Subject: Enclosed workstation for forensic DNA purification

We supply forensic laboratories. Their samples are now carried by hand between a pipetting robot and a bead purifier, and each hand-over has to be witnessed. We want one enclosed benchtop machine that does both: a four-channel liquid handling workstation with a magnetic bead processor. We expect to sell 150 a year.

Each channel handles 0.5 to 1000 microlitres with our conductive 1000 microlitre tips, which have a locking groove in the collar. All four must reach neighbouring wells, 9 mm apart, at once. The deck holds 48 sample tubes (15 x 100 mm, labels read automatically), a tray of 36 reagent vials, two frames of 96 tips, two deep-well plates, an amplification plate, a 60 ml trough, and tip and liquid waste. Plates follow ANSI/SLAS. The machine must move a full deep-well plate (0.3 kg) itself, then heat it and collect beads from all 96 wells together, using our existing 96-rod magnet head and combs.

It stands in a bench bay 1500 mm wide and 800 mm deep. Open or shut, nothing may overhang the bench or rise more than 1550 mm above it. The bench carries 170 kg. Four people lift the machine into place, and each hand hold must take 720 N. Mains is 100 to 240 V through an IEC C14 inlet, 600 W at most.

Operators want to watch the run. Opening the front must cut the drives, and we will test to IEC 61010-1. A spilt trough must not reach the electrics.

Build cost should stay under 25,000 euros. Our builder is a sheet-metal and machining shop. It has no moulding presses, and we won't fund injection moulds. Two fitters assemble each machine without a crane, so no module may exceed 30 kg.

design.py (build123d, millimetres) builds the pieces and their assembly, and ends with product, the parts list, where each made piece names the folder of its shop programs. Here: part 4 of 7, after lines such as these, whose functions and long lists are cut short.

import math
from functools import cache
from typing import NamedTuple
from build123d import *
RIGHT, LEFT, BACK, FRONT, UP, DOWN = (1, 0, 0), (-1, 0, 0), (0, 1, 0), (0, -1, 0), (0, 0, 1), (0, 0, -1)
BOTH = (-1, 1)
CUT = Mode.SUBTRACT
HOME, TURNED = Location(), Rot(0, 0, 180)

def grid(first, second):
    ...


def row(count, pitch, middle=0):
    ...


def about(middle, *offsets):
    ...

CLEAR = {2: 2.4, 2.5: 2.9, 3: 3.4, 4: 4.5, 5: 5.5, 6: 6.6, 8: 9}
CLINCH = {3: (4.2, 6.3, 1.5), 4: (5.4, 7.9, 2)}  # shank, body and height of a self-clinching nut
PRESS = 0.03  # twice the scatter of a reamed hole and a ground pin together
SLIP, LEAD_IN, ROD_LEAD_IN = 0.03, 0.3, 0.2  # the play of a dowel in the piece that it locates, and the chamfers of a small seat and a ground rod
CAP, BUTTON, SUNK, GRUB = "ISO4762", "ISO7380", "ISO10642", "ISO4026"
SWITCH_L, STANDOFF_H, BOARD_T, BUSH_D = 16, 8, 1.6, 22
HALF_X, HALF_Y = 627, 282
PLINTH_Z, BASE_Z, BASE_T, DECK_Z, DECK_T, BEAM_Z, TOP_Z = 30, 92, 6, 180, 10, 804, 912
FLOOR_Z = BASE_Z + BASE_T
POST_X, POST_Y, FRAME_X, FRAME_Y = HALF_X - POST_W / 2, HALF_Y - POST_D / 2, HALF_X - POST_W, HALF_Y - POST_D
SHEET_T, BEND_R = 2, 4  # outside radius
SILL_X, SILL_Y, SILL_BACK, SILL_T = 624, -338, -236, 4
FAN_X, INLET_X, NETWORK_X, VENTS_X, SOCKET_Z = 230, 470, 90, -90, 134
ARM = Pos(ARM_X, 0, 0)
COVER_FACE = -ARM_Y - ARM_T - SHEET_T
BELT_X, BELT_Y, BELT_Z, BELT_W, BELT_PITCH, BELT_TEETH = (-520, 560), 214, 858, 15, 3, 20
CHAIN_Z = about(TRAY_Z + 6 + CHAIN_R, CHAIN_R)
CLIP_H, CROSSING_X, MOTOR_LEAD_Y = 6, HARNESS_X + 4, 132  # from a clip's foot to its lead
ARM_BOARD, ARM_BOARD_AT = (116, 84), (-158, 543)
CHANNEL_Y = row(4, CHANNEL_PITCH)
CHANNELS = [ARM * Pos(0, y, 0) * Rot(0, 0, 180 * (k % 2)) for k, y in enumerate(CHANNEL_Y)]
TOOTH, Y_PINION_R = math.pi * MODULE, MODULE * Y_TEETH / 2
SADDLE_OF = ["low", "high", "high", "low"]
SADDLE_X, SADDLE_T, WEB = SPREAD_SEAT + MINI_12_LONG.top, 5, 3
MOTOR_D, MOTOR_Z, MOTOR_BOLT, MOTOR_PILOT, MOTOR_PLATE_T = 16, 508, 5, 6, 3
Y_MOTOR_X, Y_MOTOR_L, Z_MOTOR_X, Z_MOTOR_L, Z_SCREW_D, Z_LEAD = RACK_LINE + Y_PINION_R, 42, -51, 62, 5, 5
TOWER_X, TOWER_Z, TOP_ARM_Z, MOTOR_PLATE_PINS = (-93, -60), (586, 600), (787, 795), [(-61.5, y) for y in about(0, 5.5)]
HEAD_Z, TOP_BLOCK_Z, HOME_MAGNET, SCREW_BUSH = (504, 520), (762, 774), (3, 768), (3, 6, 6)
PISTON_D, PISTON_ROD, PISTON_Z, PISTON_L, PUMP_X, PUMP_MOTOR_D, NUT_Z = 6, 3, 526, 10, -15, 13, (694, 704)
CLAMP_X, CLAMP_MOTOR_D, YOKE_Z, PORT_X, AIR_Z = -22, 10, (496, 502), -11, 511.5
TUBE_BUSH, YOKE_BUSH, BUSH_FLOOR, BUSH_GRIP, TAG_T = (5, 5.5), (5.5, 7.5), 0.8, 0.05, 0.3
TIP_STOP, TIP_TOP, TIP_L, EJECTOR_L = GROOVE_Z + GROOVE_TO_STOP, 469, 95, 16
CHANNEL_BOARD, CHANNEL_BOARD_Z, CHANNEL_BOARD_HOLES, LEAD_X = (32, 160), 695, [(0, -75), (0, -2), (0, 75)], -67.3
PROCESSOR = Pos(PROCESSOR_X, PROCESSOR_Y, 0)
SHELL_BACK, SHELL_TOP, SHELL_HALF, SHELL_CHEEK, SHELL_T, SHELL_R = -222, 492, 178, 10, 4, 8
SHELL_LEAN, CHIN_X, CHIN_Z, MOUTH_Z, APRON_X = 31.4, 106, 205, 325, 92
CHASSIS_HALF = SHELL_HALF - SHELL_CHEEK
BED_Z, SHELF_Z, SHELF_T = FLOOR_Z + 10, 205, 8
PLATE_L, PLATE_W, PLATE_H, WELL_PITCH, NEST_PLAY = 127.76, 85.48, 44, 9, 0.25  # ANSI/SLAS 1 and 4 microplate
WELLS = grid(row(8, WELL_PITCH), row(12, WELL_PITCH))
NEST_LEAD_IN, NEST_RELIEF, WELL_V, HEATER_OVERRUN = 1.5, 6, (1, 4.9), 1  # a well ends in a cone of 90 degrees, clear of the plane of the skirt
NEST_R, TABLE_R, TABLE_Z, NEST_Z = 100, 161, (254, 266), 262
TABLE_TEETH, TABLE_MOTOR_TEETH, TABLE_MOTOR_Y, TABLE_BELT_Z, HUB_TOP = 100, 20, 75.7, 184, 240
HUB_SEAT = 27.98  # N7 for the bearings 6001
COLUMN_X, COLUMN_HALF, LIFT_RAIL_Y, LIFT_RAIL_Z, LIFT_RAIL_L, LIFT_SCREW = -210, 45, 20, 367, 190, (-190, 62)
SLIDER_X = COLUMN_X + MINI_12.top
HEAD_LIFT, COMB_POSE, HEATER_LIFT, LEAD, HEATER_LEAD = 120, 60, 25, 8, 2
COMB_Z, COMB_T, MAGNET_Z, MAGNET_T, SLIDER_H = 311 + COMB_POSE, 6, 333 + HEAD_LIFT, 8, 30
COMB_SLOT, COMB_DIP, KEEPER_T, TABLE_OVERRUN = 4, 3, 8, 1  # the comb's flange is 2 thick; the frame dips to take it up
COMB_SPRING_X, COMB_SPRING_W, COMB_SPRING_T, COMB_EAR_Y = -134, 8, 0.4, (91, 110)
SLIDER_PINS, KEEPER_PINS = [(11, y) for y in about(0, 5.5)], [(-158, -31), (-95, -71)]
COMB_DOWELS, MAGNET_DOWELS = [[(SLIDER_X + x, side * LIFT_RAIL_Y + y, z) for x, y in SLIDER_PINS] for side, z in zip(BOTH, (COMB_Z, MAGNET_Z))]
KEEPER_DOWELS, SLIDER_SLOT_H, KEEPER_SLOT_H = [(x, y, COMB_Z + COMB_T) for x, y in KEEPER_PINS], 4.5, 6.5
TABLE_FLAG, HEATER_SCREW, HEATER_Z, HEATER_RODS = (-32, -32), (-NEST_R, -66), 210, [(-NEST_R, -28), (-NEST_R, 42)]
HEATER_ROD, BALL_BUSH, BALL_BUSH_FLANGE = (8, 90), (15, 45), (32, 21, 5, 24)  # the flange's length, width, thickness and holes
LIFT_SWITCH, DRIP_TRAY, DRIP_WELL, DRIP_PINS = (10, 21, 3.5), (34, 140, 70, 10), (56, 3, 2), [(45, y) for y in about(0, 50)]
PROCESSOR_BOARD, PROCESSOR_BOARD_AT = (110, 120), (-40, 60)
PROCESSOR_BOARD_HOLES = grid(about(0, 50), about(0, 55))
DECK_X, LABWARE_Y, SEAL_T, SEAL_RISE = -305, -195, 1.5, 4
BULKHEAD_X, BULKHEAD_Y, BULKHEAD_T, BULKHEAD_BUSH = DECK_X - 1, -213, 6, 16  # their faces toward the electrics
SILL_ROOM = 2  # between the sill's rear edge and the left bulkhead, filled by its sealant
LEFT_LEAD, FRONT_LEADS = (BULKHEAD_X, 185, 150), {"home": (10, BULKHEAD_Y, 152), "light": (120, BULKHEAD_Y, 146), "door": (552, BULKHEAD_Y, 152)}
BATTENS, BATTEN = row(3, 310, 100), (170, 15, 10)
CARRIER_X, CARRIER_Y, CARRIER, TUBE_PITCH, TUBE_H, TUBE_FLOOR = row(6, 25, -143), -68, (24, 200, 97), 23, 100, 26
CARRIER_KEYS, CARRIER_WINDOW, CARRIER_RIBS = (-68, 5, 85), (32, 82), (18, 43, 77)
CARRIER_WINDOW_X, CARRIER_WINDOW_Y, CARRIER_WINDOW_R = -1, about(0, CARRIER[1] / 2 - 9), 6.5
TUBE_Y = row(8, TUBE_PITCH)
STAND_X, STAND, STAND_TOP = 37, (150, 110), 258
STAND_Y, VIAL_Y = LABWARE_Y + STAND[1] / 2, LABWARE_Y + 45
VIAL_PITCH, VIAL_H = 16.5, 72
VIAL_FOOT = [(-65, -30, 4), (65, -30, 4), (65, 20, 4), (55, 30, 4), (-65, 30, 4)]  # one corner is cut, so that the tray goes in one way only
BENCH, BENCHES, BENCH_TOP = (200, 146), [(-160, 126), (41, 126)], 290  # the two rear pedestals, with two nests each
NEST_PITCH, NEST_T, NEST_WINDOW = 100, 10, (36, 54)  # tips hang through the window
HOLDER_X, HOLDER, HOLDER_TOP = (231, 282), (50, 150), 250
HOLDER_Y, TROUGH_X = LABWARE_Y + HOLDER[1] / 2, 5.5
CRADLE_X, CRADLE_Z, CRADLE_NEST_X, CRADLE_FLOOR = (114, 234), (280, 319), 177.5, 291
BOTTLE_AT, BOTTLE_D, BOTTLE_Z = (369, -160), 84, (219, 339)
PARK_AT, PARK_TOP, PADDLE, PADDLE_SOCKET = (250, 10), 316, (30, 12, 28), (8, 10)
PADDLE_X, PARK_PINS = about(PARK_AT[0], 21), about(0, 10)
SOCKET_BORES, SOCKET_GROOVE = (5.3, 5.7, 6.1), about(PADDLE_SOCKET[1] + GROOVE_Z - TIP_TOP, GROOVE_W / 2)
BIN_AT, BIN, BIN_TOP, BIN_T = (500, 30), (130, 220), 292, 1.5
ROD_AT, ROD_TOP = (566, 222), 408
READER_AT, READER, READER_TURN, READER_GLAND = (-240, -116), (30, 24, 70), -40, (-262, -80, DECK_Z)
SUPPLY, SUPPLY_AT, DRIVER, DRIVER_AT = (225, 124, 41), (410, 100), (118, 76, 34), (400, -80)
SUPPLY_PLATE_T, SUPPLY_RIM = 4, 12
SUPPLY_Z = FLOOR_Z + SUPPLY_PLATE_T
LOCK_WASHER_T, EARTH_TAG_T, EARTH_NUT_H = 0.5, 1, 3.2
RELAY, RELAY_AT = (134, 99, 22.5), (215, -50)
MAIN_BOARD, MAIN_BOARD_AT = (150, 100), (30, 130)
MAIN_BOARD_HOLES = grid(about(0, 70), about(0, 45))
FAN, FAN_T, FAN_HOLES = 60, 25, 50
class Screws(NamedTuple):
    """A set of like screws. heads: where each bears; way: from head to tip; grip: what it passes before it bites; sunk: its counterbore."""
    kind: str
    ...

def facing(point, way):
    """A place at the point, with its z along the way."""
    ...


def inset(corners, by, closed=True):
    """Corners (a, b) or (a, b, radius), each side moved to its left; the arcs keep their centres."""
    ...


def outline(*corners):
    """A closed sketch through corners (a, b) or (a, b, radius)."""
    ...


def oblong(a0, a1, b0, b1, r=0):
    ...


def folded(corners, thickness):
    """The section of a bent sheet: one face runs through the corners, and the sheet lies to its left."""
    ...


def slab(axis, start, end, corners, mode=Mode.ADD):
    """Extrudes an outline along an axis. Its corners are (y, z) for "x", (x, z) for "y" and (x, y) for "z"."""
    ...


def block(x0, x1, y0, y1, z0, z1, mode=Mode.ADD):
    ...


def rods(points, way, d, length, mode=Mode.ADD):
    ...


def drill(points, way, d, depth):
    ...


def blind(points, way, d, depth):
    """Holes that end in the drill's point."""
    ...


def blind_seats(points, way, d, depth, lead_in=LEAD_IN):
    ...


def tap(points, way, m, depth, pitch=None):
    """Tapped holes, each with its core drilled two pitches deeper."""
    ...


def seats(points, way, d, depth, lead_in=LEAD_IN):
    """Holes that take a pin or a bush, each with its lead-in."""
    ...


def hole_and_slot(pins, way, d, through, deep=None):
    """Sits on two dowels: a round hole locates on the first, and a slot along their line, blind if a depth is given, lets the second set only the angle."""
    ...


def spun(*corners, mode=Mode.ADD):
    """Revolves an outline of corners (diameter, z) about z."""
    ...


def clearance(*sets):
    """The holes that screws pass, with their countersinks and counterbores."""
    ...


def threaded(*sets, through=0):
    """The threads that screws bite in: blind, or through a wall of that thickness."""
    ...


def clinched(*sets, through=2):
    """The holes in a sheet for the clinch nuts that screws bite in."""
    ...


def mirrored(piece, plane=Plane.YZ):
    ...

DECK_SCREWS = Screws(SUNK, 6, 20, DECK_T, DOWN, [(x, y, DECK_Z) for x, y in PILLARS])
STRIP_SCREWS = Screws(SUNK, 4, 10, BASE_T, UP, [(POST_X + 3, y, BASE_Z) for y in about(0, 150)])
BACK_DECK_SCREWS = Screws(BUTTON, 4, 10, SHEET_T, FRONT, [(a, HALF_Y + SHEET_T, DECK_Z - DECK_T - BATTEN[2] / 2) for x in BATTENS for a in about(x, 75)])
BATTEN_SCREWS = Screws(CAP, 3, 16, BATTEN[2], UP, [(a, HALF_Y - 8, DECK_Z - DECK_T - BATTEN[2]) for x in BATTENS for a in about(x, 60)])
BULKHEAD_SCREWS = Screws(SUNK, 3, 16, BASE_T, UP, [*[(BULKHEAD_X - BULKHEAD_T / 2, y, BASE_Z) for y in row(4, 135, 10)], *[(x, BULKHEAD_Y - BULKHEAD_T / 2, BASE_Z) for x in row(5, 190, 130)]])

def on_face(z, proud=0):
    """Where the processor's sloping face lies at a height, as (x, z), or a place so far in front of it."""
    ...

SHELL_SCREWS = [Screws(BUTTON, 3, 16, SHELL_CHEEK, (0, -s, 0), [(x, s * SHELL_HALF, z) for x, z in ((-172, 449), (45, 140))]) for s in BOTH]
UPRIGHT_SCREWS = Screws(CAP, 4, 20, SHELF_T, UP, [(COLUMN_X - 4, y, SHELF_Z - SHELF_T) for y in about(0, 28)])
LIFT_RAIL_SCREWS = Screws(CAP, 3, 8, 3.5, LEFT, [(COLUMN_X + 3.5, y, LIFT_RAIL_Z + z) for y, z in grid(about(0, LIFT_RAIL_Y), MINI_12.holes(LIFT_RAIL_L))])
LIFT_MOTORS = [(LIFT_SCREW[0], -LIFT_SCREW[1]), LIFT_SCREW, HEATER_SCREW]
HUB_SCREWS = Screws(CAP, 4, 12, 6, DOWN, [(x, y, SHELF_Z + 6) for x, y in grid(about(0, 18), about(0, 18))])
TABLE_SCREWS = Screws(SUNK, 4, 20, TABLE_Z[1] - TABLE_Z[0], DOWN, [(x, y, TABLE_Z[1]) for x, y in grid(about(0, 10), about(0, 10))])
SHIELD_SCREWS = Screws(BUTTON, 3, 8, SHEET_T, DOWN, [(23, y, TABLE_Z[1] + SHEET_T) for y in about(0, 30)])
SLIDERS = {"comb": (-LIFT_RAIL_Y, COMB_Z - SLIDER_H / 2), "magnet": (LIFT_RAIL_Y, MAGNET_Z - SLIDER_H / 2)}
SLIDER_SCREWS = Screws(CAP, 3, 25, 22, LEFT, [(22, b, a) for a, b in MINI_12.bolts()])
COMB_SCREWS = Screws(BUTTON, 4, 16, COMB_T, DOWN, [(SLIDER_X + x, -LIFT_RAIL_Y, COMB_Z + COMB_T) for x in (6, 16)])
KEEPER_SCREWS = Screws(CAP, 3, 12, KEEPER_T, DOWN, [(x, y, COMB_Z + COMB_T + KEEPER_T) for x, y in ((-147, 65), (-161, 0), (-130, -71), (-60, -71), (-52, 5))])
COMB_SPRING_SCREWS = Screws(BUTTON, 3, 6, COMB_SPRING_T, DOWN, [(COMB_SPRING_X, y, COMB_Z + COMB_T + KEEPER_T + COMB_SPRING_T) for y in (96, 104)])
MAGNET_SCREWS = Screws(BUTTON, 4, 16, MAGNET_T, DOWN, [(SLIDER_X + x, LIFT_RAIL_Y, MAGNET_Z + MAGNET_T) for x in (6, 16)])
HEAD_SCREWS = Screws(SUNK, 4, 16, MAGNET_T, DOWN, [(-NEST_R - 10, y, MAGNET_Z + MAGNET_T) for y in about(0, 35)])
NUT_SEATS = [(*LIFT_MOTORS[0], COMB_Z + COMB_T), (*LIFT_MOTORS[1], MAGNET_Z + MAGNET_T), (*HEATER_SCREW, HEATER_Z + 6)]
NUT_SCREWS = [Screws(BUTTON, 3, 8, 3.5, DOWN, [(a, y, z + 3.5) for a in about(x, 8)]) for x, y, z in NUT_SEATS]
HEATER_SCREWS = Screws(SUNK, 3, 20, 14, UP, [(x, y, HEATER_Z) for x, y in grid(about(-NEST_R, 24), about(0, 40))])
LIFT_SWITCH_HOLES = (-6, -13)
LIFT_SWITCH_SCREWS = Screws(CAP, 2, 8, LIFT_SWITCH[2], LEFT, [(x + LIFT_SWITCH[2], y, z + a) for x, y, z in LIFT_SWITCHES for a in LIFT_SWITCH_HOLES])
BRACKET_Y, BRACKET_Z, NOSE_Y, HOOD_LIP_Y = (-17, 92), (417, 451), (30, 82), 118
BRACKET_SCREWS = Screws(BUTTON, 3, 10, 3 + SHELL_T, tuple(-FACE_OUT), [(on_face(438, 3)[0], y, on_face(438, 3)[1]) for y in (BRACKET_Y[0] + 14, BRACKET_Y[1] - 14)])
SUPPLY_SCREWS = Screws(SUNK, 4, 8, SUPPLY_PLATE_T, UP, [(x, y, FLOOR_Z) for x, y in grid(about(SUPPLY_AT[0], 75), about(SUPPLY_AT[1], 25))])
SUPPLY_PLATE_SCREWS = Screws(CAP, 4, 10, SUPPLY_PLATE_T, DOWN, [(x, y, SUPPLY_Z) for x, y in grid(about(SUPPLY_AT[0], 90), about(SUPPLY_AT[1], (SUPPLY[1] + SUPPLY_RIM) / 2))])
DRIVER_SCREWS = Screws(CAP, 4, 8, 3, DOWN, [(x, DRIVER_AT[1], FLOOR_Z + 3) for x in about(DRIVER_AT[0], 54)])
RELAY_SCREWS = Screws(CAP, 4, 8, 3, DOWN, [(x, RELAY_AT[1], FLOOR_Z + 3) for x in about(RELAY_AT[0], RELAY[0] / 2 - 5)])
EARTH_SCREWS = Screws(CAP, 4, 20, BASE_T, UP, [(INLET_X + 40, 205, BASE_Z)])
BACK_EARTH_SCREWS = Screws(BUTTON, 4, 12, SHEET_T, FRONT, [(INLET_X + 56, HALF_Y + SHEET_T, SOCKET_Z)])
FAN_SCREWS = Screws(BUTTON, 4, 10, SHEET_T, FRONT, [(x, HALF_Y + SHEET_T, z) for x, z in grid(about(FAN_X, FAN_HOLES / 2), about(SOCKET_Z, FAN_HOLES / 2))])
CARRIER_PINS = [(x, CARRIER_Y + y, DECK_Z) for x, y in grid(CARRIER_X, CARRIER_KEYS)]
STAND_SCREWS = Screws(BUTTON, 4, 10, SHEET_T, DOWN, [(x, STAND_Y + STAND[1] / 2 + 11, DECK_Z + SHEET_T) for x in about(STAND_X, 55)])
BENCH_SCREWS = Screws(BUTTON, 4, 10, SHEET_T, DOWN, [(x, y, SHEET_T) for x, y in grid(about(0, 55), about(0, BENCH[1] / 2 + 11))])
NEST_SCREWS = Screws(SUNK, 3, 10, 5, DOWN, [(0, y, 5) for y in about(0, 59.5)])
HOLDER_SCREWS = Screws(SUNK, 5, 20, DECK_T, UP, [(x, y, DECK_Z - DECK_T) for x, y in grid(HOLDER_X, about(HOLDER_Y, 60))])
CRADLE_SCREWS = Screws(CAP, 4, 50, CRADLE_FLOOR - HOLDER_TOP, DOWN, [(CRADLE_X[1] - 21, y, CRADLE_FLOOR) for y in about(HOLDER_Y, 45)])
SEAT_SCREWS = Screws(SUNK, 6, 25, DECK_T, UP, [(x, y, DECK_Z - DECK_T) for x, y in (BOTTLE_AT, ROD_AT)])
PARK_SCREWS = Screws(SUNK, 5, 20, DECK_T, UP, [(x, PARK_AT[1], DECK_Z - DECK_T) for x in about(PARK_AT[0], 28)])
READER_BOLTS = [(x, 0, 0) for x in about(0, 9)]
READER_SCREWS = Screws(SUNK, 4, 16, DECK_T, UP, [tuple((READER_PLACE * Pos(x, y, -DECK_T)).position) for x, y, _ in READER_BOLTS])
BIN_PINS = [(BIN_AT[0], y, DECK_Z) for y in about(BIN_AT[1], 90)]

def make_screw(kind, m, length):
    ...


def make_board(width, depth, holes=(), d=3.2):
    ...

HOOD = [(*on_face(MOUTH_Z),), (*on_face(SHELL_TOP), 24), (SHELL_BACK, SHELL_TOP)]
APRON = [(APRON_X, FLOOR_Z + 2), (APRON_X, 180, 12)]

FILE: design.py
def make_far_shell_cheek():
    front = [*APRON, (CHIN_X, CHIN_Z, 12), *HOOD[1:]]
    with BuildPart() as part:
        slab("y", CHASSIS_HALF, SHELL_HALF, [*front, (SHELL_BACK, 419), (-172, 419, 10), (20, FLOOR_Z + 2)])
        face = Plane.XZ.offset(-SHELL_HALF) * outline(*folded(front, -1))
        fillet([e for e in part.edges().filter_by_position(Axis.Y, SHELL_HALF, SHELL_HALF) if face.distance_to(e @ 0.5) < 0.01], SHELL_R)
        clearance(*SHELL_SCREWS)
    return part.part


def make_near_shell_cheek():
    return mirrored(make_far_shell_cheek(), Plane.XZ)


def make_head_bracket():
    """The dark keeper on the face: a plate, and a nose over the magnet head."""
    low, top = BRACKET_Z
    with BuildPart() as part:
        slab("y", *BRACKET_Y, [on_face(low), on_face(low, 3), on_face(top, 3), on_face(top)])
        slab("y", *NOSE_Y, [on_face(338), (*on_face(338, 12), 3), (*on_face(352, 32), 3), (*on_face(404, 32), 3), on_face(low + 2, 3), on_face(low + 2)])
        clearance(BRACKET_SCREWS)
    return part.part


def hood_lip(drop):
    with BuildPart() as part:
        x, z = on_face(MOUTH_Z + 1, 0)
        slab("y", -42, 42, [on_face(MOUTH_Z + 1), on_face(MOUTH_Z + 1, 3), (x + 22, z + 4 - drop, 2), (x + 20, z - drop, 2), (x + 4, z - drop, 2), on_face(MOUTH_Z - 2)])
    return part.part


def make_hood_lip():
    return hood_lip(16)


def make_far_hood_lip():
    """The turntable swings the comb in under it, 2 clear"""
    return hood_lip(7)


def make_upright():
    with BuildPart() as part:
        slab("x", COLUMN_X - 8, COLUMN_X, oblong(*about(0, COLUMN_HALF), SHELF_Z, 480))
        threaded(UPRIGHT_SCREWS)
        threaded(LIFT_RAIL_SCREWS, LIFT_SWITCH_SCREWS, through=8)
    return part.part


def make_lift_switch():
    """A flat reflective switch; its eye looks along +z from over the origin, and its lead leaves toward -y."""
    wide, long, thick = LIFT_SWITCH
    with BuildPart() as part:
        slab("z", 0, thick, oblong(*about(0, wide / 2), 4 - long, 4, 1))
        slab("z", thick - 0.3, thick, oblong(-3.5, 3.5, -1.5, 1.5, 1), CUT)
        drill([(0, y, 0) for y in LIFT_SWITCH_HOLES], UP, CLEAR[2], thick)
    return part.part


def make_drip_tray():
    """Catches what is spilt at the loading nest, 80 ml; it lifts off its two pins to be washed"""
    (back, front, half, high), (start, wall, floor) = DRIP_TRAY, DRIP_WELL
    with BuildPart() as part:
        slab("z", SHELF_Z, SHELF_Z + high, oblong(back, front, -half, half, 6 + wall))
        slab("z", SHELF_Z + floor, SHELF_Z + high, oblong(start, front - wall, *about(0, half - wall), 6.5), CUT)
        drill([(x, y, SHELF_Z) for x, y in DRIP_PINS], UP, 4.5, high)
    return part.part


def make_slider():
    with BuildPart() as part:
        block(0, 22, -14, 14, *about(0, SLIDER_H / 2))
        clearance(SLIDER_SCREWS)
        tap([(x - SLIDER_X, 0, SLIDER_H / 2) for x, _, _ in COMB_SCREWS.heads], DOWN, 4, 12)
        blind_seats([(x, y, SLIDER_H / 2) for x, y in SLIDER_PINS], DOWN, 3 - PRESS, 4)
    return part.part


def tail(side):
    """The corners of a lift frame that reach back to its slider and its nut."""
    x, y = LIFT_SCREW
    return [(-150, side * (y + 14), 4), (x - 14, side * (y + 14), 8), (x - 14, side * (y - 14), 4), (SLIDER_X, side * (y - 22), 4), (SLIDER_X, side * 6, 2), (-150, side * 6, 4)]


def comb_way(inner, outer, end):
    """The room between two radii through which the turntable swings a comb in from +y, as far as y = -end."""
    with BuildSketch(mode=Mode.PRIVATE) as way:
        Circle(outer)
        Circle(inner, mode=CUT)
        add(outline((-inner, 0), (-inner, -end), (-200, -end), (-200, -200), (200, -200), (200, 0)), mode=CUT)
        fillet(way.vertices().filter_by_position(Axis.Y, -end - 0.1, -end + 0.1), 2.6)
    return way.face()


def comb_fork(*way):
    """The outline that frame and keeper share, open toward +y."""
    with BuildSketch(mode=Mode.PRIVATE) as fork:
        Circle(166)
        add(outline((-200, -78), (-47, -78, 6), (-47, 20), (-100, 20), (-100, 80), (-200, 80)), mode=Mode.INTERSECT)
        add(comb_way(*way), mode=CUT)
    return fork.face()


def make_comb_frame():
    """Carries the comb by its flange; the sleeves pass between its prongs."""
    with BuildPart() as part:
        extrude(Plane.XY.offset(COMB_Z) * comb_fork(63, 144.5, 55), amount=COMB_T, dir=UP)
        slab("z", COMB_Z, COMB_Z + COMB_T, [(-140, -LIFT_SCREW[1] - 14), *tail(-1)[1:-1], (-150, -6)])
        drill([NUT_SEATS[0]], DOWN, 10.5, COMB_T)
        hole_and_slot(COMB_DOWELS, UP, 3 + SLIP, COMB_T, SLIDER_SLOT_H)
        drill([(x, y, COMB_Z) for x, y in KEEPER_PINS], UP, 3 - PRESS, COMB_T)
        clearance(COMB_SCREWS)
        threaded(NUT_SCREWS[0], KEEPER_SCREWS, through=COMB_T)
    return part.part


def make_comb_keeper():
    """Its rebate locates the ANSI/SLAS flange of the comb, and its ear carries the spring; the magnet head passes between its lips."""
    z, (near, far), edge = COMB_Z + COMB_T, COMB_EAR_Y, COMB_SPRING_X - COMB_SPRING_W / 2 - 1
    seat = Plane.XY.offset(z)
    with BuildPart() as part:
        extrude(seat * comb_fork(62, 150, 56), amount=KEEPER_T, dir=UP)
        slab("z", z, z + KEEPER_T, [(-152, 55), (edge, 57), (edge + 12, near), (edge + 12, far, 3), (-152, far, 3)])
        slab("z", z, z + KEEPER_T, oblong(edge, -90, 50, near, 2.6), CUT)
        extrude(seat * comb_way(NEST_R - PLATE_W / 2 - NEST_PLAY, 155.7, PLATE_L / 2 + NEST_PLAY), amount=COMB_SLOT, dir=UP, mode=CUT)
        hole_and_slot(KEEPER_DOWELS, UP, 3 + SLIP, KEEPER_T, KEEPER_SLOT_H)
        clearance(KEEPER_SCREWS)
        threaded(COMB_SPRING_SCREWS, through=KEEPER_T)
    return part.part


def make_comb_spring():
    """The comb lifts it by a ramp of 17 degrees; its nose then drops behind the flange, and presses it home and down."""
    z, (near, far), edge = COMB_Z + COMB_T, COMB_EAR_Y, PLATE_L / 2
    with BuildPart() as part:
        slab("x", *about(COMB_SPRING_X, COMB_SPRING_W / 2),
             folded([(edge - 5.4, z + 4.65), (edge + 1.6, z + 0.6, 2.4), (near - 1, z + KEEPER_T, 2), (far - 2, z + KEEPER_T)], COMB_SPRING_T))
        clearance(COMB_SPRING_SCREWS)
    return part.part


def make_magnet_arm():
    with BuildPart() as part:
        slab("z", MAGNET_Z, MAGNET_Z + MAGNET_T, [(-NEST_R + 10, 50, 10), *tail(1), (-135, -50, 10), (-NEST_R + 10, -50, 10)])
        drill([NUT_SEATS[1]], DOWN, 10.5, MAGNET_T)
        hole_and_slot(MAGNET_DOWELS, UP, 3 + SLIP, MAGNET_T, SLIDER_SLOT_H)
        clearance(MAGNET_SCREWS, HEAD_SCREWS)
        threaded(NUT_SCREWS[1], through=MAGNET_T)
    return part.part


def make_lead_nut():
    with BuildPart() as part:
        spun((8, -9), (10.2, -9), (10.2, 0), (22, 0), (22, 3.5), (8, 3.5))
        drill([(x, 0, 0) for x in about(0, 8)], UP, 3.5, 3.5)
    return part.part


def at_wells(*corners, mode=Mode.ADD):
    """An outline of corners (diameter, z), revolved about each of the 96 wells."""
    one = Solid.revolve(Plane.XZ * outline(*[(d / 2, z) for d, z in corners]), 360, Axis.Z)
    with Locations(*WELLS):
        add(one, mode=mode)


def make_magnet_head():
    """96 rods, each an iron stem with a magnet at its end, under an exchangeable block; it hangs from z = 0."""
    with BuildPart() as part:
        slab("z", -12, 0, oblong(-37, 37, -55, 55, 4))
        at_wells((0, -64), (2, -64), (3, -63.5), (3, -12), (0, -12))
        drill([(x + NEST_R, y, 0) for x, y, _ in HEAD_SCREWS.heads], DOWN, 4, 10)
    return part.part


def make_comb():
    """Its pointed sleeves centre it in the wells; their mouths lead the rods in."""
    with BuildPart() as part:
        slab("z", 0, 2, oblong(*about(0, PLATE_W / 2), *about(0, PLATE_L / 2), 3))
        at_wells((0, -51), (0.6, -51), (5, -48.8), (5, 0), (0, 0))
        at_wells((0, -48.4), (3.8, -48.4), (3.8, 0.5), (5.6, 2), (0, 2), mode=CUT)
    return part.part


@cache
def make_deep_well_plate():
    low, high = WELL_V
    with BuildPart() as part:
        slab("z", 0, 3, oblong(*about(0, PLATE_W / 2), *about(0, PLATE_L / 2), 3.2))
        slab("z", 3, PLATE_H, oblong(-40, 40, -60, 60, 3))
        slab("z", 0, high, oblong(-38.5, 38.5, -58.5, 58.5, 2), CUT)
        at_wells((0, low), (1, low), (1 + 2 * (high - low), high), (0, high))
        with BuildSketch(Plane.XY.offset(high + 0.8)):
            with Locations(*WELLS):
                Rectangle(8.2, 8.2)
        extrude(amount=PLATE_H, mode=CUT)
        at_wells((0, low + 1), (0.6, low + 1), (0.2 + 2 * (high - low), high + 0.8), (0, high + 0.8), mode=CUT)
    return part.part


NEST_POCKET = PLATE_W + 2 * NEST_PLAY, PLATE_L + 2 * NEST_PLAY


def nest(x, y, floor, top):
    """The pocket for an ANSI/SLAS 1 microplate, with a lead-in all round and its corners drilled free. All nests lie alike, long side along y."""
    a, b, c = NEST_POCKET[0] / 2, NEST_POCKET[1] / 2, NEST_LEAD_IN
    block(*about(x, a), *about(y, b), floor, top, CUT)
    loft([Plane.XY.offset(z) * outline(*oblong(*about(x, a + by), *about(y, b + by))) for z, by in ((top - c, 0), (top, c))], ruled=True, mode=CUT)
    drill([(u, v, top) for u, v in grid(about(x, a - 0.5), about(y, b - 0.5))], DOWN, NEST_RELIEF, top - floor)


def make_turntable():
    low, top = TABLE_Z
    with BuildPart() as part:
        rods([(0, 0, low)], UP, 2 * TABLE_R, top - low)
        for x in about(0, NEST_R):
            nest(x, 0, NEST_Z, top)
            slab("z", low, top, oblong(*about(x, 38), *about(0, 58), 6), CUT)
        drill([(0, 0, low)], UP, 8.1, top - low)
        drill([(*TABLE_FLAG, low)], UP, 6 - PRESS, top - low)
        clearance(TABLE_SCREWS)
        threaded(SHIELD_SCREWS, through=top - low)
    return part.part


def make_shield():
    """Stands between the two nests; its shoulders pass under the comb frame."""
    top = TABLE_Z[1]
    with BuildPart() as part:
        for half, rise in ((46, 40), (28, 52)):
            slab("y", -half, half, folded([(17, top), (57, top, BEND_R + 1), (57 - rise * 0.52, top + rise)], SHEET_T))
        clearance(SHIELD_SCREWS)
    return part.part


def make_hub():
    high = HUB_TOP - SHELF_Z
    with BuildPart() as part:
        spun((HUB_SEAT, 0), (62, 0), (62, 6), (40, 6), (40, high - 0.5), (39, high), (HUB_SEAT, high), (HUB_SEAT, high - 8), (25, high - 8), (25, 8), (HUB_SEAT, 8))
        drill([(x, y, 0) for x, y, _ in HUB_SCREWS.heads], UP, CLEAR[4], 6)
    return part.part


SPINDLE_Z = TABLE_BELT_Z - 14


def make_spindle():
    seat, top = HUB_TOP - SPINDLE_Z, TABLE_Z[0] - SPINDLE_Z
    with BuildPart() as part:
        spun((0, 0), (11, 0), (12, 0.5), (12, seat), (16, seat), (16, seat + 2), (38, seat + 2), (38, top), (8, top), (8, top + 4.5), (7, top + 5), (0, top + 5))
        drill([(x, y, top) for x, y, _ in TABLE_SCREWS.heads], DOWN, 4, top - seat - 2)
        block(5.5, 7, -6, 6, 0, TABLE_BELT_Z + 3.5 - SPINDLE_Z, CUT)
    return part.part


def make_heater_carrier():
    x, y = HEATER_SCREW
    with BuildPart() as part:
        slab("z", HEATER_Z, HEATER_Z + 6, [(x - 34, 52, 6), (x - 34, -50, 6), (x - 14, y - 14, 8), (x + 14, y - 14, 8), (x + 34, -50, 6), (x + 34, 52, 6)])
        drill([NUT_SEATS[2]], DOWN, 10.5, 6)
        drill([(a, b, HEATER_Z) for a, b in HEATER_RODS], UP, HEATER_ROD[0] - PRESS, 6)
        clearance(HEATER_SCREWS)
        threaded(NUT_SCREWS[2], through=6)
    return part.part


HEATER_BLOCK_Z = HEATER_Z + 14


def make_heater_block():
    """It rises inside the plate's skirt until the wells sit in its dimples, and can lift the plate a little off its nest."""
    top = NEST_Z + WELL_V[0] + 3.5 + HEATER_OVERRUN - HEATER_LIFT
    with BuildPart() as part:
        slab("z", HEATER_BLOCK_Z, top, oblong(*about(-NEST_R, 37), *about(0, 55), 7))
        with Locations(*[(x - NEST_R, y, top) for x, y in WELLS]):
            Cone(0, 4, 4, align=(Align.CENTER, Align.CENTER, Align.MAX), mode=CUT)
        drill([(x - NEST_R, y, top) for x, y in WELLS], DOWN, 2.2, 4.5)
        threaded(HEATER_SCREWS)
    return part.part


def make_heater_foil():
    with BuildPart() as part:
        slab("z", HEATER_BLOCK_Z - 2, HEATER_BLOCK_Z, oblong(*about(-NEST_R, 32), -34, 34, 3))
    return part.part


def make_heater_bush():
    """A long linear ball bush with a pilot and an oval flange, whose seat lies on z = 0."""
    (d, long), (length, width, thick, holes), bore = BALL_BUSH, BALL_BUSH_FLANGE, HEATER_ROD[0] + 0.04
    with BuildPart() as part:
        with BuildSketch():
            Circle(length / 2)
            Rectangle(length, width, mode=Mode.INTERSECT)
        extrude(amount=-thick)
        spun((0, thick - long), (d, thick - long), (d, thick - LEAD_IN), (d - 2 * LEAD_IN, thick), (0, thick))
        drill([(0, 0, thick)], DOWN, bore, long)
        drill([(x, 0, 0) for x in about(0, holes / 2)], DOWN, 3.5, thick)
    return part.part


def make_processor_board():
    return make_board(*PROCESSOR_BOARD, PROCESSOR_BOARD_HOLES)


# ---------------------------------------------------------------- deck

DECK = oblong(DECK_X, FRAME_X - 1, SILL_BACK + 1, HALF_Y - 1, 3)


def make_deck():
    """With the back off and its six screws out, it slides out between the rear posts and bares the electrics."""
    with BuildPart() as part:
        slab("z", DECK_Z - DECK_T, DECK_Z, DECK)
        clearance(DECK_SCREWS, HOLDER_SCREWS, SEAT_SCREWS, PARK_SCREWS, READER_SCREWS)
        threaded(STAND_SCREWS, through=DECK_T)
        threaded(BATTEN_SCREWS)
        drill([(x + a, y + b, DECK_Z) for x, y in BENCHES for a, b, _ in BENCH_SCREWS.heads], DOWN, 4, DECK_T)
        drill([*CARRIER_PINS, *BIN_PINS], DOWN, 4 - PRESS, DECK_T)
        drill([READER_GLAND], DOWN, 12, DECK_T)
    return part.part


def make_deck_seal():
    """Sill, strip, left bulkhead and back squeeze it by a third; on three sides it stands proud, so that the deck holds a spill or sheds it to the front"""
    with BuildPart() as part:
        slab("z", DECK_Z - DECK_T, DECK_Z + SEAL_RISE, inset(DECK, -SEAL_T))
        slab("z", DECK_Z - DECK_T, DECK_Z + SEAL_RISE, DECK, CUT)
        block(DECK_X - SEAL_T, FRAME_X + SEAL_T, SILL_BACK - SEAL_T, SILL_BACK + 4, DECK_Z, DECK_Z + SEAL_RISE, CUT)
    return part.part


def make_deck_strip():
    """Closes the electrics' bay between the right posts"""
    with BuildPart() as part:
        slab("y", *about(0, FRAME_Y - 1), folded([(HALF_X - 1, DECK_Z), (FRAME_X, DECK_Z, BEND_R), (FRAME_X, FLOOR_Z, BEND_R), (HALF_X - 1, FLOOR_Z)], SHEET_T))
        clinched(STRIP_SCREWS)
    return part.part


def make_deck_batten():
    """Lies under the deck's rear edge; the back is screwed to it, and so squeezes the seal"""
    (long, deep, high), top = BATTEN, DECK_Z - DECK_T
    with BuildPart() as part:
        block(*about(BATTENS[1], long / 2), HALF_Y - deep, HALF_Y, top - high, top)
        clearance(BATTEN_SCREWS)
        threaded(BACK_DECK_SCREWS)
    return part.part

def make_left_bulkhead():
    """Parts the processor's pit from the electrics, and rises beside the deck as the seal's counter-face. Both bulkheads are bedded in silicone sealant"""
    front, ear, under, top = BULKHEAD_Y - BULKHEAD_T, SILL_BACK + SILL_ROOM, DECK_Z - DECK_T - 1, DECK_Z + SEAL_RISE
    with BuildPart() as part:
        slab("x", BULKHEAD_X - BULKHEAD_T, BULKHEAD_X, [(front, FLOOR_Z), (HALF_Y, FLOOR_Z), (HALF_Y, top), (ear, top, 2), (ear, under, 2), (front, under, 3)])
        drill([LEFT_LEAD], LEFT, BULKHEAD_BUSH, BULKHEAD_T)
        threaded(BULKHEAD_SCREWS)
    return part.part


def make_front_bulkhead():
    """Stands under the deck, behind its front edge, so that what runs through the sill stays outside the electrics"""
    with BuildPart() as part:
        block(BULKHEAD_X, FRAME_X, BULKHEAD_Y - BULKHEAD_T, BULKHEAD_Y, FLOOR_Z, DECK_Z - DECK_T - 1)
        drill(FRONT_LEADS.values(), FRONT, BULKHEAD_BUSH, BULKHEAD_T)
        threaded(BULKHEAD_SCREWS)
    return part.part


def make_tube_carrier():
    """It slides in over three pins, one way only, and shows each tube's label to the reader on the way; the right one goes in first."""
    (wide, long, high), (low, top) = CARRIER, CARRIER_WINDOW
    with BuildPart() as part:
        block(*about(0, wide / 2), *about(0, long / 2), 0, high)
        seats([(0, y, high) for y in TUBE_Y], DOWN, 16, high - TUBE_FLOOR, 1)
        slab("x", -wide / 2, CARRIER_WINDOW_X, oblong(*CARRIER_WINDOW_Y, low, top, CARRIER_WINDOW_R), CUT)
        slab("z", 0, 6, oblong(*about(0, 2.2), CARRIER_KEYS[0] - 2, long, 2), CUT)
        slab("y", -long / 2, -long / 2 + 3, oblong(-4, 4, 10, high - 8, 3), CUT)
        for z in CARRIER_RIBS:
            block(*about(0, wide / 2), -long / 2, -long / 2 + 1, *about(z, 1.75), CUT)
    return part.part


def make_sample_tube():
    with BuildPart() as part:
        spun((0, 0), (15, 0, 5), (15, TUBE_H), (13, TUBE_H), (13, 1, 4), (0, 1))
    return part.part


def make_tube_cap():
    with BuildPart() as part:
        spun((15, -24), (17, -24), (17, 8, 1.5), (0, 8), (0, 0), (15, 0))
    return part.part


def make_rack_stand():
    (wide, deep), top = STAND, STAND_TOP
    back = LABWARE_Y + deep
    with BuildPart() as part:
        slab("x", *about(STAND_X, wide / 2), folded([(back + 20, DECK_Z + SHEET_T), (back, DECK_Z + SHEET_T, 2), (back, top, BEND_R), (LABWARE_Y, top, BEND_R), (LABWARE_Y, DECK_Z)], SHEET_T))
        for x in row(3, 18, STAND_X + 46):
            slab("y", LABWARE_Y, LABWARE_Y + SHEET_T, oblong(*about(x, 5), DECK_Z + 10, top - 14, 3), CUT)
        slab("z", top - SHEET_T, top, [(STAND_X + x, VIAL_Y + y, r) for x, y, r in inset(VIAL_FOOT, -NEST_PLAY)], CUT)
        clearance(STAND_SCREWS)
    return part.part


def make_label(wide, high):
    with BuildPart() as part:
        slab("y", -0.8, 0, oblong(*about(0, wide / 2), *about(0, high / 2), 1))
    return part.part


def make_stand_label():
    return make_label(56, 46)


def make_holder_label():
    return make_label(40, 50)


VIALS = grid(row(9, VIAL_PITCH), row(4, VIAL_PITCH))


def make_vial_rack():
    """36 clear reagent vials, moulded in one with their tray."""
    with BuildPart() as part:
        slab("z", 0, 6, oblong(-73, 73, -36, 36, 4))
        slab("z", -3, 0, VIAL_FOOT)
        with Locations(*[(x, y, 6) for x, y in VIALS]):
            Cone(4.5, 7.2, VIAL_H - 6, align=(Align.CENTER, Align.CENTER, Align.MIN))
        with Locations(*[(x, y, 8) for x, y in VIALS]):
            Cone(3.7, 6.4, VIAL_H - 8, align=(Align.CENTER, Align.CENTER, Align.MIN), mode=CUT)
    return part.part


def make_vial_caps():
    """Their white caps, joined in a mat."""
    with BuildPart() as part:
        rods([(x, y, -6) for x, y in VIALS], UP, 15.8, 35)
        slab("z", 27, 30, oblong(-74, 74, -33, 33, 7))
        drill([(x, y, -6) for x, y in VIALS], UP, 14.4, 6)
    return part.part


def make_pedestal():
    (wide, deep), top = BENCH, BENCH_TOP - DECK_Z
    side = [(deep / 2 + 20, SHEET_T), (deep / 2, SHEET_T, 2), (deep / 2, top, BEND_R)]
    with BuildPart() as part:
        slab("x", *about(0, wide / 2), folded(side + [(-y, *rest) for y, *rest in reversed(side)], SHEET_T))
        slab("y", *about(0, deep / 2), oblong(-70, 70, 25, top - 30, 8), CUT)
        clearance(BENCH_SCREWS)
        for x in row(2, NEST_PITCH):
            slab("z", top - SHEET_T, top, oblong(*about(x, NEST_WINDOW[0]), *about(0, NEST_WINDOW[1]), 6.5), CUT)
            drill([(x, y, top) for _, y, _ in NEST_SCREWS.heads], DOWN, CLINCH[3][0], SHEET_T)
    return part.part


def make_nest():
    with BuildPart() as part:
        slab("z", 0, NEST_T, oblong(-49, 49, -70, 70, 4))
        nest(0, 0, 5, NEST_T)
        slab("z", 0, NEST_T, oblong(*about(0, NEST_WINDOW[0]), *about(0, NEST_WINDOW[1]), 6.5), CUT)
        clearance(NEST_SCREWS)
    return part.part


def make_tip_rack():
    """A frame of 96 conductive tips."""
    with BuildPart() as part:
        slab("z", 0, 3, oblong(*about(0, PLATE_W / 2), *about(0, PLATE_L / 2), 3.2))
        slab("z", 3, 42, oblong(-40, 40, -60, 60, 3))
        slab("z", 0, 40, oblong(-38.5, 38.5, -58.5, 58.5, 2), CUT)
        rods([(x, y, 42) for x, y in WELLS], UP, 7.8, 9)
        with Locations(*[(x, y, 40) for x, y in WELLS]):
            Cone(0.7, 3.2, TIP_L - 11, align=(Align.CENTER, Align.CENTER, Align.MAX))
        drill([(x, y, 51) for x, y in WELLS], DOWN, 5.3, 10)
    return part.part


def make_trough_holder():
    (wide, long), high = HOLDER, HOLDER_TOP - DECK_Z
    with BuildPart() as part:
        block(*about(0, wide / 2), *about(0, long / 2), 0, high)
        slab("z", high - 36, high, oblong(*about(TROUGH_X, 13.5), -58, 58, 7), CUT)
        tap([(0, y - HOLDER_Y, 0) for x, y, _ in HOLDER_SCREWS.heads if x == HOLDER_X[0]], UP, 5, 12)
        tap([(x - HOLDER_X[0], y - HOLDER_Y, high) for x, y, _ in CRADLE_SCREWS.heads], DOWN, 4, 12)
    return part.part


def make_trough():
    with BuildPart() as part:
        slab("z", -34, 0, oblong(*about(TROUGH_X, 13), -57.5, 57.5, 7))
        slab("z", 0, 3, oblong(-10, 22, -61, 61, 5))
        slab("z", -33, 3, oblong(*about(TROUGH_X, 12), -56.5, 56.5, 6), CUT)
    return part.part


def make_cradle_leg():
    with BuildPart() as part:
        block(CRADLE_X[1] - 28, CRADLE_X[1] - 12, *about(HOLDER_Y, HOLDER[1] / 2), HOLDER_TOP, CRADLE_Z[0])
        clearance(CRADLE_SCREWS)
    return part.part


def make_cradle():
    """The deep nest for the amplification plate, which overhangs its leg."""
    (x0, x1), (low, top) = CRADLE_X, CRADLE_Z
    with BuildPart() as part:
        slab("z", low, top, oblong(x0, x1, *about(HOLDER_Y, HOLDER[1] / 2), 3))
        nest(CRADLE_NEST_X, HOLDER_Y, top - 5, top)
        slab("z", CRADLE_FLOOR, top, oblong(*about(CRADLE_NEST_X, 39.5), *about(HOLDER_Y, 58), 7), CUT)
        slab("y", LABWARE_Y, LABWARE_Y + 3, oblong(x0 + 4, x0 + 40, *about(low + 19, 3.5), 3.5), CUT)
        drill([(x0 + x, LABWARE_Y, low + 19) for x in (75, 88)], BACK, 7, 5)
        blind([(x1, HOLDER_Y + y, low + 6) for y in (-7, 12)], LEFT, 4.5, 5)
        clearance(CRADLE_SCREWS)
    return part.part


def make_bottle_seat():
    high = BOTTLE_Z[0] - DECK_Z
    with BuildPart() as part:
        spun((0, 0), (55, 0), (56, 0.5), (56, high + 3.5), (55, high + 4), (0, high + 4))
        tap([(0, 0, 0)], UP, 6, 17)
    return part.part


def make_bottle():
    """The liquid waste jar; a recess in its foot sits over the seat."""
    high = BOTTLE_Z[1] - BOTTLE_Z[0] - 3
    with BuildPart() as part:
        spun((57, 0), (BOTTLE_D, 0, 3), (BOTTLE_D, high - 15), (BOTTLE_D - 3, high - 15), (BOTTLE_D - 3, high), (BOTTLE_D - 6, high), (BOTTLE_D - 6, 6), (0, 6), (0, 4), (57, 4))
    return part.part


def make_bottle_lid():
    with BuildPart() as part:
        spun((BOTTLE_D - 3, -14.5), (BOTTLE_D + 1, -14.5), (BOTTLE_D + 1, 3, 2), (30, 3), (30, 0), (BOTTLE_D - 3, 0))
    return part.part


def make_park_block():
    (x, y), top = PARK_AT, PARK_TOP
    with BuildPart() as part:
        block(*about(x, 42), *about(y, 15), DECK_Z, top)
        blind_seats([(a + b, y, top) for a, b in grid(PADDLE_X, PARK_PINS)], DOWN, 3 - BUSH_GRIP, 7)
        threaded(PARK_SCREWS)
    return part.part


def make_paddle():
    """It parks on two pins"""
    wide, thick, high = PADDLE
    with BuildPart() as part:
        block(*about(0, wide / 2), *about(0, thick / 2), 0, high)
        blind_seats([(0, 0, high)], DOWN, PADDLE_SOCKET[0] - PRESS, PADDLE_SOCKET[1])
        blind_seats([(x, 0, 0) for x in PARK_PINS], UP, 3.3, 6.5, 1)
    return part.part


def make_paddle_socket():
    """Shaped inside like a tip's collar: the coupling ring swells into its groove"""
    (d, top), (bore, groove, mouth), (low, high) = PADDLE_SOCKET, SOCKET_BORES, SOCKET_GROOVE
    stop = top + TIP_STOP - TIP_TOP
    with BuildPart() as part:
        spun((bore, 0), (d - 2 * LEAD_IN, 0), (d, LEAD_IN), (d, top), (mouth + 2 * LEAD_IN, top), (mouth, top - LEAD_IN), (mouth, stop), (bore, stop),
             (bore, high), (groove, high), (groove, low), (bore, low))
    return part.part


def make_paddle_pad():
    """It reaches down to the nest's rim, and so grips a plate 14.35 high. Squeezed with 8 N, the two pads hold three times the weight of a full plate"""
    with BuildPart() as part:
        slab("y", PADDLE[1] / 2, PADDLE[1] / 2 + 1.5, oblong(-13, 13, 0.5, 24.5, 2))
    return part.part


def make_waste_bin():
    (x, y), (wide, long), t = BIN_AT, BIN, BIN_T
    side, end = wide / 2, long / 2
    with BuildPart() as part:
        slab("y", *about(y, end - 4), folded([(x - side, BIN_TOP), (x - side, DECK_Z, 3), (x + side, DECK_Z, 3), (x + side, BIN_TOP)], t))
        slab("x", *about(x, side - 4), folded([(y - end, BIN_TOP), (y - end, DECK_Z, 3), (y + end, DECK_Z, 3), (y + end, BIN_TOP)], t))
        drill(BIN_PINS, UP, 4.8, t)
    return part.part


def make_bin_liner():
    """Keeps the liquid of used tips in the bin; it hangs by its rim"""
    (x, y), (wide, long) = BIN_AT, BIN
    rim = oblong(*about(x, wide / 2), *about(y, long / 2), 8)
    with BuildPart() as part:
        slab("z", BIN_TOP, BIN_TOP + 1, rim)
        slab("z", DECK_Z + 6, BIN_TOP, inset(rim, BIN_T + 0.5))
        slab("z", DECK_Z + 7, BIN_TOP + 1, inset(rim, BIN_T + 1.5), CUT)
    return part.part


def make_bag_rod():
    high = ROD_TOP - DECK_Z
    with BuildPart() as part:
        rods([(0, 0, 0)], UP, 16, high)
        tap([(0, 0, 0)], UP, 6, 17)
    return part.part


def make_barcode_reader():
    """It looks along +x, across the way on which the carriers slide in."""
    long, wide, high = READER
    with BuildPart() as part:
        slab("z", 0, high, oblong(*about(0, long / 2), *about(0, wide / 2), 3))
        slab("x", long / 2 - 2, long / 2, oblong(-8, 8, *about(sum(CARRIER_WINDOW) / 2, 10), 2), CUT)
        drill(READER_BOLTS, UP, 4, 8)
    return part.part


# ---------------------------------------------------------------- electrics

def make_supply():
    (x, y), (long, wide, high) = SUPPLY_AT, SUPPLY
    with BuildPart() as part:
        block(*about(x, long / 2), *about(y, wide / 2), SUPPLY_Z, SUPPLY_Z + high)
        block(x - long / 2, x - long / 2 + 16, *about(y, wide / 2 - 4), SUPPLY_Z + 20, SUPPLY_Z + high, CUT)  # terminals
        drill([(x + 55, y, SUPPLY_Z + high)], DOWN, 58, 3)  # its own fan
        drill([(a, b, SUPPLY_Z) for a, b, _ in SUPPLY_SCREWS.heads], UP, 4, 5.5)
    return part.part


def make_supply_plate():
    """The supply is screwed to it on the bench; both lift out after four screws from above."""
    (x, y), (long, wide, _) = SUPPLY_AT, SUPPLY
    with BuildPart() as part:
        slab("z", FLOOR_Z, SUPPLY_Z, oblong(*about(x, long / 2), *about(y, wide / 2 + SUPPLY_RIM), 4))
        clearance(SUPPLY_SCREWS, SUPPLY_PLATE_SCREWS)
    return part.part


def flanged_case(at, size, screws):
    (x, y), (long, wide, high) = at, size
    with BuildPart() as part:
        block(*about(x, long / 2), *about(y, wide / 2), FLOOR_Z, FLOOR_Z + 3)
        block(*about(x, long / 2 - 10), *about(y, wide / 2), FLOOR_Z, FLOOR_Z + high)
        clearance(screws)
    return part.part


def make_arm_driver():
    return flanged_case(DRIVER_AT, DRIVER, DRIVER_SCREWS)


def make_safety_relay():
    return flanged_case(RELAY_AT, RELAY, RELAY_SCREWS)


def make_fan():
    with BuildPart() as part:
        slab("y", HALF_Y - FAN_T, HALF_Y, oblong(*about(FAN_X, FAN / 2), *about(SOCKET_Z, FAN / 2), 4))
        drill([(FAN_X, HALF_Y, SOCKET_Z)], FRONT, FAN - 3, FAN_T)
        rods([(FAN_X, HALF_Y - 1, SOCKET_Z)], FRONT, 26, FAN_T - 2)
        with Locations(facing((FAN_X, HALF_Y - FAN_T / 2, SOCKET_Z), BACK)):
            with PolarLocations(20.5, 7):
                Box(18, 1.2, 16, rotation=(35, 0, 0))
        drill([(x, HALF_Y, z) for x, _, z in FAN_SCREWS.heads], FRONT, 4, 10)
    return part.part


def make_inlet():
    """IEC 60320 C14 with switch, fuse and filter."""
    face = HALF_Y + SHEET_T
    with BuildPart() as part:
        slab("y", face, face + 3, oblong(*about(INLET_X, 27), *about(SOCKET_Z, 16), 2))
        slab("y", face - 40, face, oblong(*about(INLET_X, 23.9), *about(SOCKET_Z, 13.9), 1))
        slab("y", face - 14, face + 3, [(INLET_X - 22, SOCKET_Z - 8), (INLET_X + 2, SOCKET_Z - 8), (INLET_X + 2, SOCKET_Z + 4), (INLET_X - 2, SOCKET_Z + 8), (INLET_X - 18, SOCKET_Z + 8), (INLET_X - 22, SOCKET_Z + 4)], CUT)
        block(INLET_X + 9, INLET_X + 21, face, face + 6, *about(SOCKET_Z, 9))
        for s in BOTH:
            block(*about(INLET_X, 8), face - SHEET_T - 3, face - SHEET_T, SOCKET_Z, SOCKET_Z + s * 14.5)
    return part.part


def make_network_socket():
    face = HALF_Y + SHEET_T
    with BuildPart() as part:
        rods([(NETWORK_X, face, SOCKET_Z)], BACK, 28, 3)
        rods([(NETWORK_X, face, SOCKET_Z)], FRONT, 23.8, 30)
        rods([(NETWORK_X, HALF_Y, SOCKET_Z)], FRONT, 25, 3)
        block(*about(NETWORK_X, 6), face - 12, face + 3, *about(SOCKET_Z, 4.5), CUT)  # RJ45
    return part.part


def make_earth_tag():
    with BuildPart() as part:
        spun((4.3, 0), (9, 0), (9, EARTH_TAG_T), (4.3, EARTH_TAG_T))
        block(-16, -3, -2, 2, 0, EARTH_TAG_T)
    return part.part


def make_main_board():
    x, y = MAIN_PLUGS["network"]
    return make_board(*MAIN_BOARD, MAIN_BOARD_HOLES + [(peg, y - 0.25) for peg in about(x, 5.7)])  # with the pegs of the RJ45 jack


# ---------------------------------------------------------------- places

UPRIGHT_RAIL = Location(Plane((0, 0, 0), x_dir=UP, z_dir=BACK))
COLUMN_RAIL = Location(Plane((0, 0, 0), x_dir=UP, z_dir=RIGHT))
LIFT_RAIL = Location(Plane((0, 0, 0), x_dir=UP, z_dir=LEFT))
SIDES = [ARM, ARM * TURNED]
Y_MOTOR, Z_MOTOR = [Pos(x, 0, MOTOR_Z) * Rot(0, 0, 90) for x in (Y_MOTOR_X, Z_MOTOR_X)]
PUMP_MOTOR = facing((PUMP_X, 0, TOP_BLOCK_Z[1] - 8), DOWN)
CLAMP_MOTOR = facing((CLAMP_X, 0, HEAD_Z[1] - 8), DOWN)
Y_MESH = [90 + math.degrees(y / Y_PINION_R) * (-1) ** k for k, y in enumerate(CHANNEL_Y)]  # how far each pinion has rolled from the rack's middle
SPREAD_ROTORS = [c * Y_MOTOR * Rot(0, 0, mesh) for c, mesh in zip(CHANNELS, Y_MESH)]
SLIDER_PLACES = [PROCESSOR * Pos(SLIDER_X, y, z) for y, z in SLIDERS.values()]
SCREW_MOTORS = [PROCESSOR * Pos(x, y, SHELF_Z - SHELF_T) * Rot(0, 0, 90) for x, y in LIFT_MOTORS]
TABLE_MOTOR = PROCESSOR * facing((0, TABLE_MOTOR_Y, SHELF_Z), DOWN)
BENCH_PLACES = [Pos(x, y, DECK_Z) for x, y in BENCHES]
ROOF_CLIPS = [*[facing((x, MOTOR_LEAD_Y, TOP_Z), DOWN) for x in row(5, 200)], *[facing((CROSSING_X, y, TOP_Z), DOWN) * Rot(0, 0, 90) for y in row(3, 165, -15)]]
BEAM_CLIPS = [facing((x, -FRAME_Y, CHAIN_Z[0]), BACK) for x in row(3, 145, 265)]

MAIN_BOARD_PLACE = Pos(*MAIN_BOARD_AT, FLOOR_Z + STANDOFF_H)
ARM_BOARD_PLACE = Location(Plane((ARM_BOARD_AT[0], COVER_FACE + 10, ARM_BOARD_AT[1]), x_dir=LEFT, z_dir=BACK))
CHANNEL_BOARD_PLACE = Location(Plane((sum(TOWER_X) / 2, -WEB, CHANNEL_BOARD_Z), x_dir=LEFT, z_dir=BACK))
PROCESSOR_BOARD_PLACE = Pos(*PROCESSOR_BOARD_AT, BED_Z + STANDOFF_H)

# The middle of each socket on its board
MAIN_PLUGS = {"plus": (66, 2.5), "minus": (66, -2.5), "driver": (48, -42), "lock": (24, -42), "relay": (10, -42), "light": (-6, -42), "home": (-20, -42), "reader": (-36, -42),
              "processor": (-50, 41), "network": (-20, 37), "arm": (18, 41), "fan": (50, 42), "contacts": (30, 0)}
ARM_PLUGS = {"bus": (-25, -28), "sensor": (-44, 32), **{f"channel {k + 1}": (42 - 20 * k, 12) for k in range(4)}}
CHANNEL_PLUGS = {"bus": (0, 66), "head": (0, -14), "spread": (0, -59), "lift": (0, -67)}
PROCESSOR_PLUGS = {"bus": (-20, 50), "mat": (-46, 38), "table": (10, 52), "magnet": (-48, 12), "comb": (-48, -14), "heater": (-48, -38),
                   "magnet home": (-30, -54), "comb home": (-14, -54), "heater home": (2, -54), "table home": (18, -54)}
LOOP_Z = 803  # the lowest of the four rolling loops that feed the cassettes

# Face, bore and hub of the three pulleys, and where they sit
ARM_PULLEY, TABLE_PULLEY, TABLE_MOTOR_PULLEY = (16, 8, 4), (7, 12, 8), (7, 5, 6)
PULLEYS = {ARM_PULLEY: facing((BELT_X[0], BELT_Y, BELT_Z), BACK), TABLE_PULLEY: PROCESSOR * Pos(0, 0, TABLE_BELT_Z), TABLE_MOTOR_PULLEY: TABLE_MOTOR * Pos(0, 0, SHELF_Z - TABLE_BELT_Z)}
PULLEY_GRUBS = Screws(GRUB, 3, 5, 0, LEFT, [(4.5, 0, 0)])
PULLEY_FLATS = [place * Pos(bore / 2, 0, -(face + hub) / 2 - 1) for (face, bore, hub), place in PULLEYS.items()]


def stacked(stud, *layers):
    """The places of what lies on a stud, each layer (name, height, turn) on the one before."""
    return [(name, stud.nuts(behind=sum(layer[1] for layer in layers[:k]))[0] * Rot(0, 0, turn)) for k, (name, _, turn) in enumerate(layers)]


# The incoming earth lies between two toothed washers under a nut of its own; the leads to supply and back follow under a locknut
EARTH = [*stacked(EARTH_SCREWS, ("washer", LOCK_WASHER_T, 0), ("tag", EARTH_TAG_T, 0), ("washer", LOCK_WASHER_T, 0), ("nut", EARTH_NUT_H, 0), ("tag", EARTH_TAG_T, 90), ("tag", EARTH_TAG_T, -90), ("locknut", 0, 0)),
         *stacked(BACK_EARTH_SCREWS, ("tag", EARTH_TAG_T, 0), ("washer", LOCK_WASHER_T, 0), ("locknut", 0, 0))]  # the back's tag lies on a bare seat
EARTH_PLACES = {kind: [place for name, place in EARTH if name == kind] for kind, _ in EARTH}

PLACED, STANDARD = {}, {}


def in_channels(*places):
    return [channel * place for channel in CHANNELS for place in places]


def with_saddle(name):
    return [channel for channel, saddle in zip(CHANNELS, SADDLE_OF) if saddle == name]


def copies(name, piece, places=(HOME,)):
    PLACED[name] = places
    return [place * piece for place in places]


def screws(name, *sets, frames=(HOME,)):
    kind, m, length = sets[0][:3]
    STANDARD[name] = {"bought": f"{kind} M{m}x{length}"}
    return copies(name, make_screw(kind, m, length), [place for s in sets for place in s.places(*frames)])
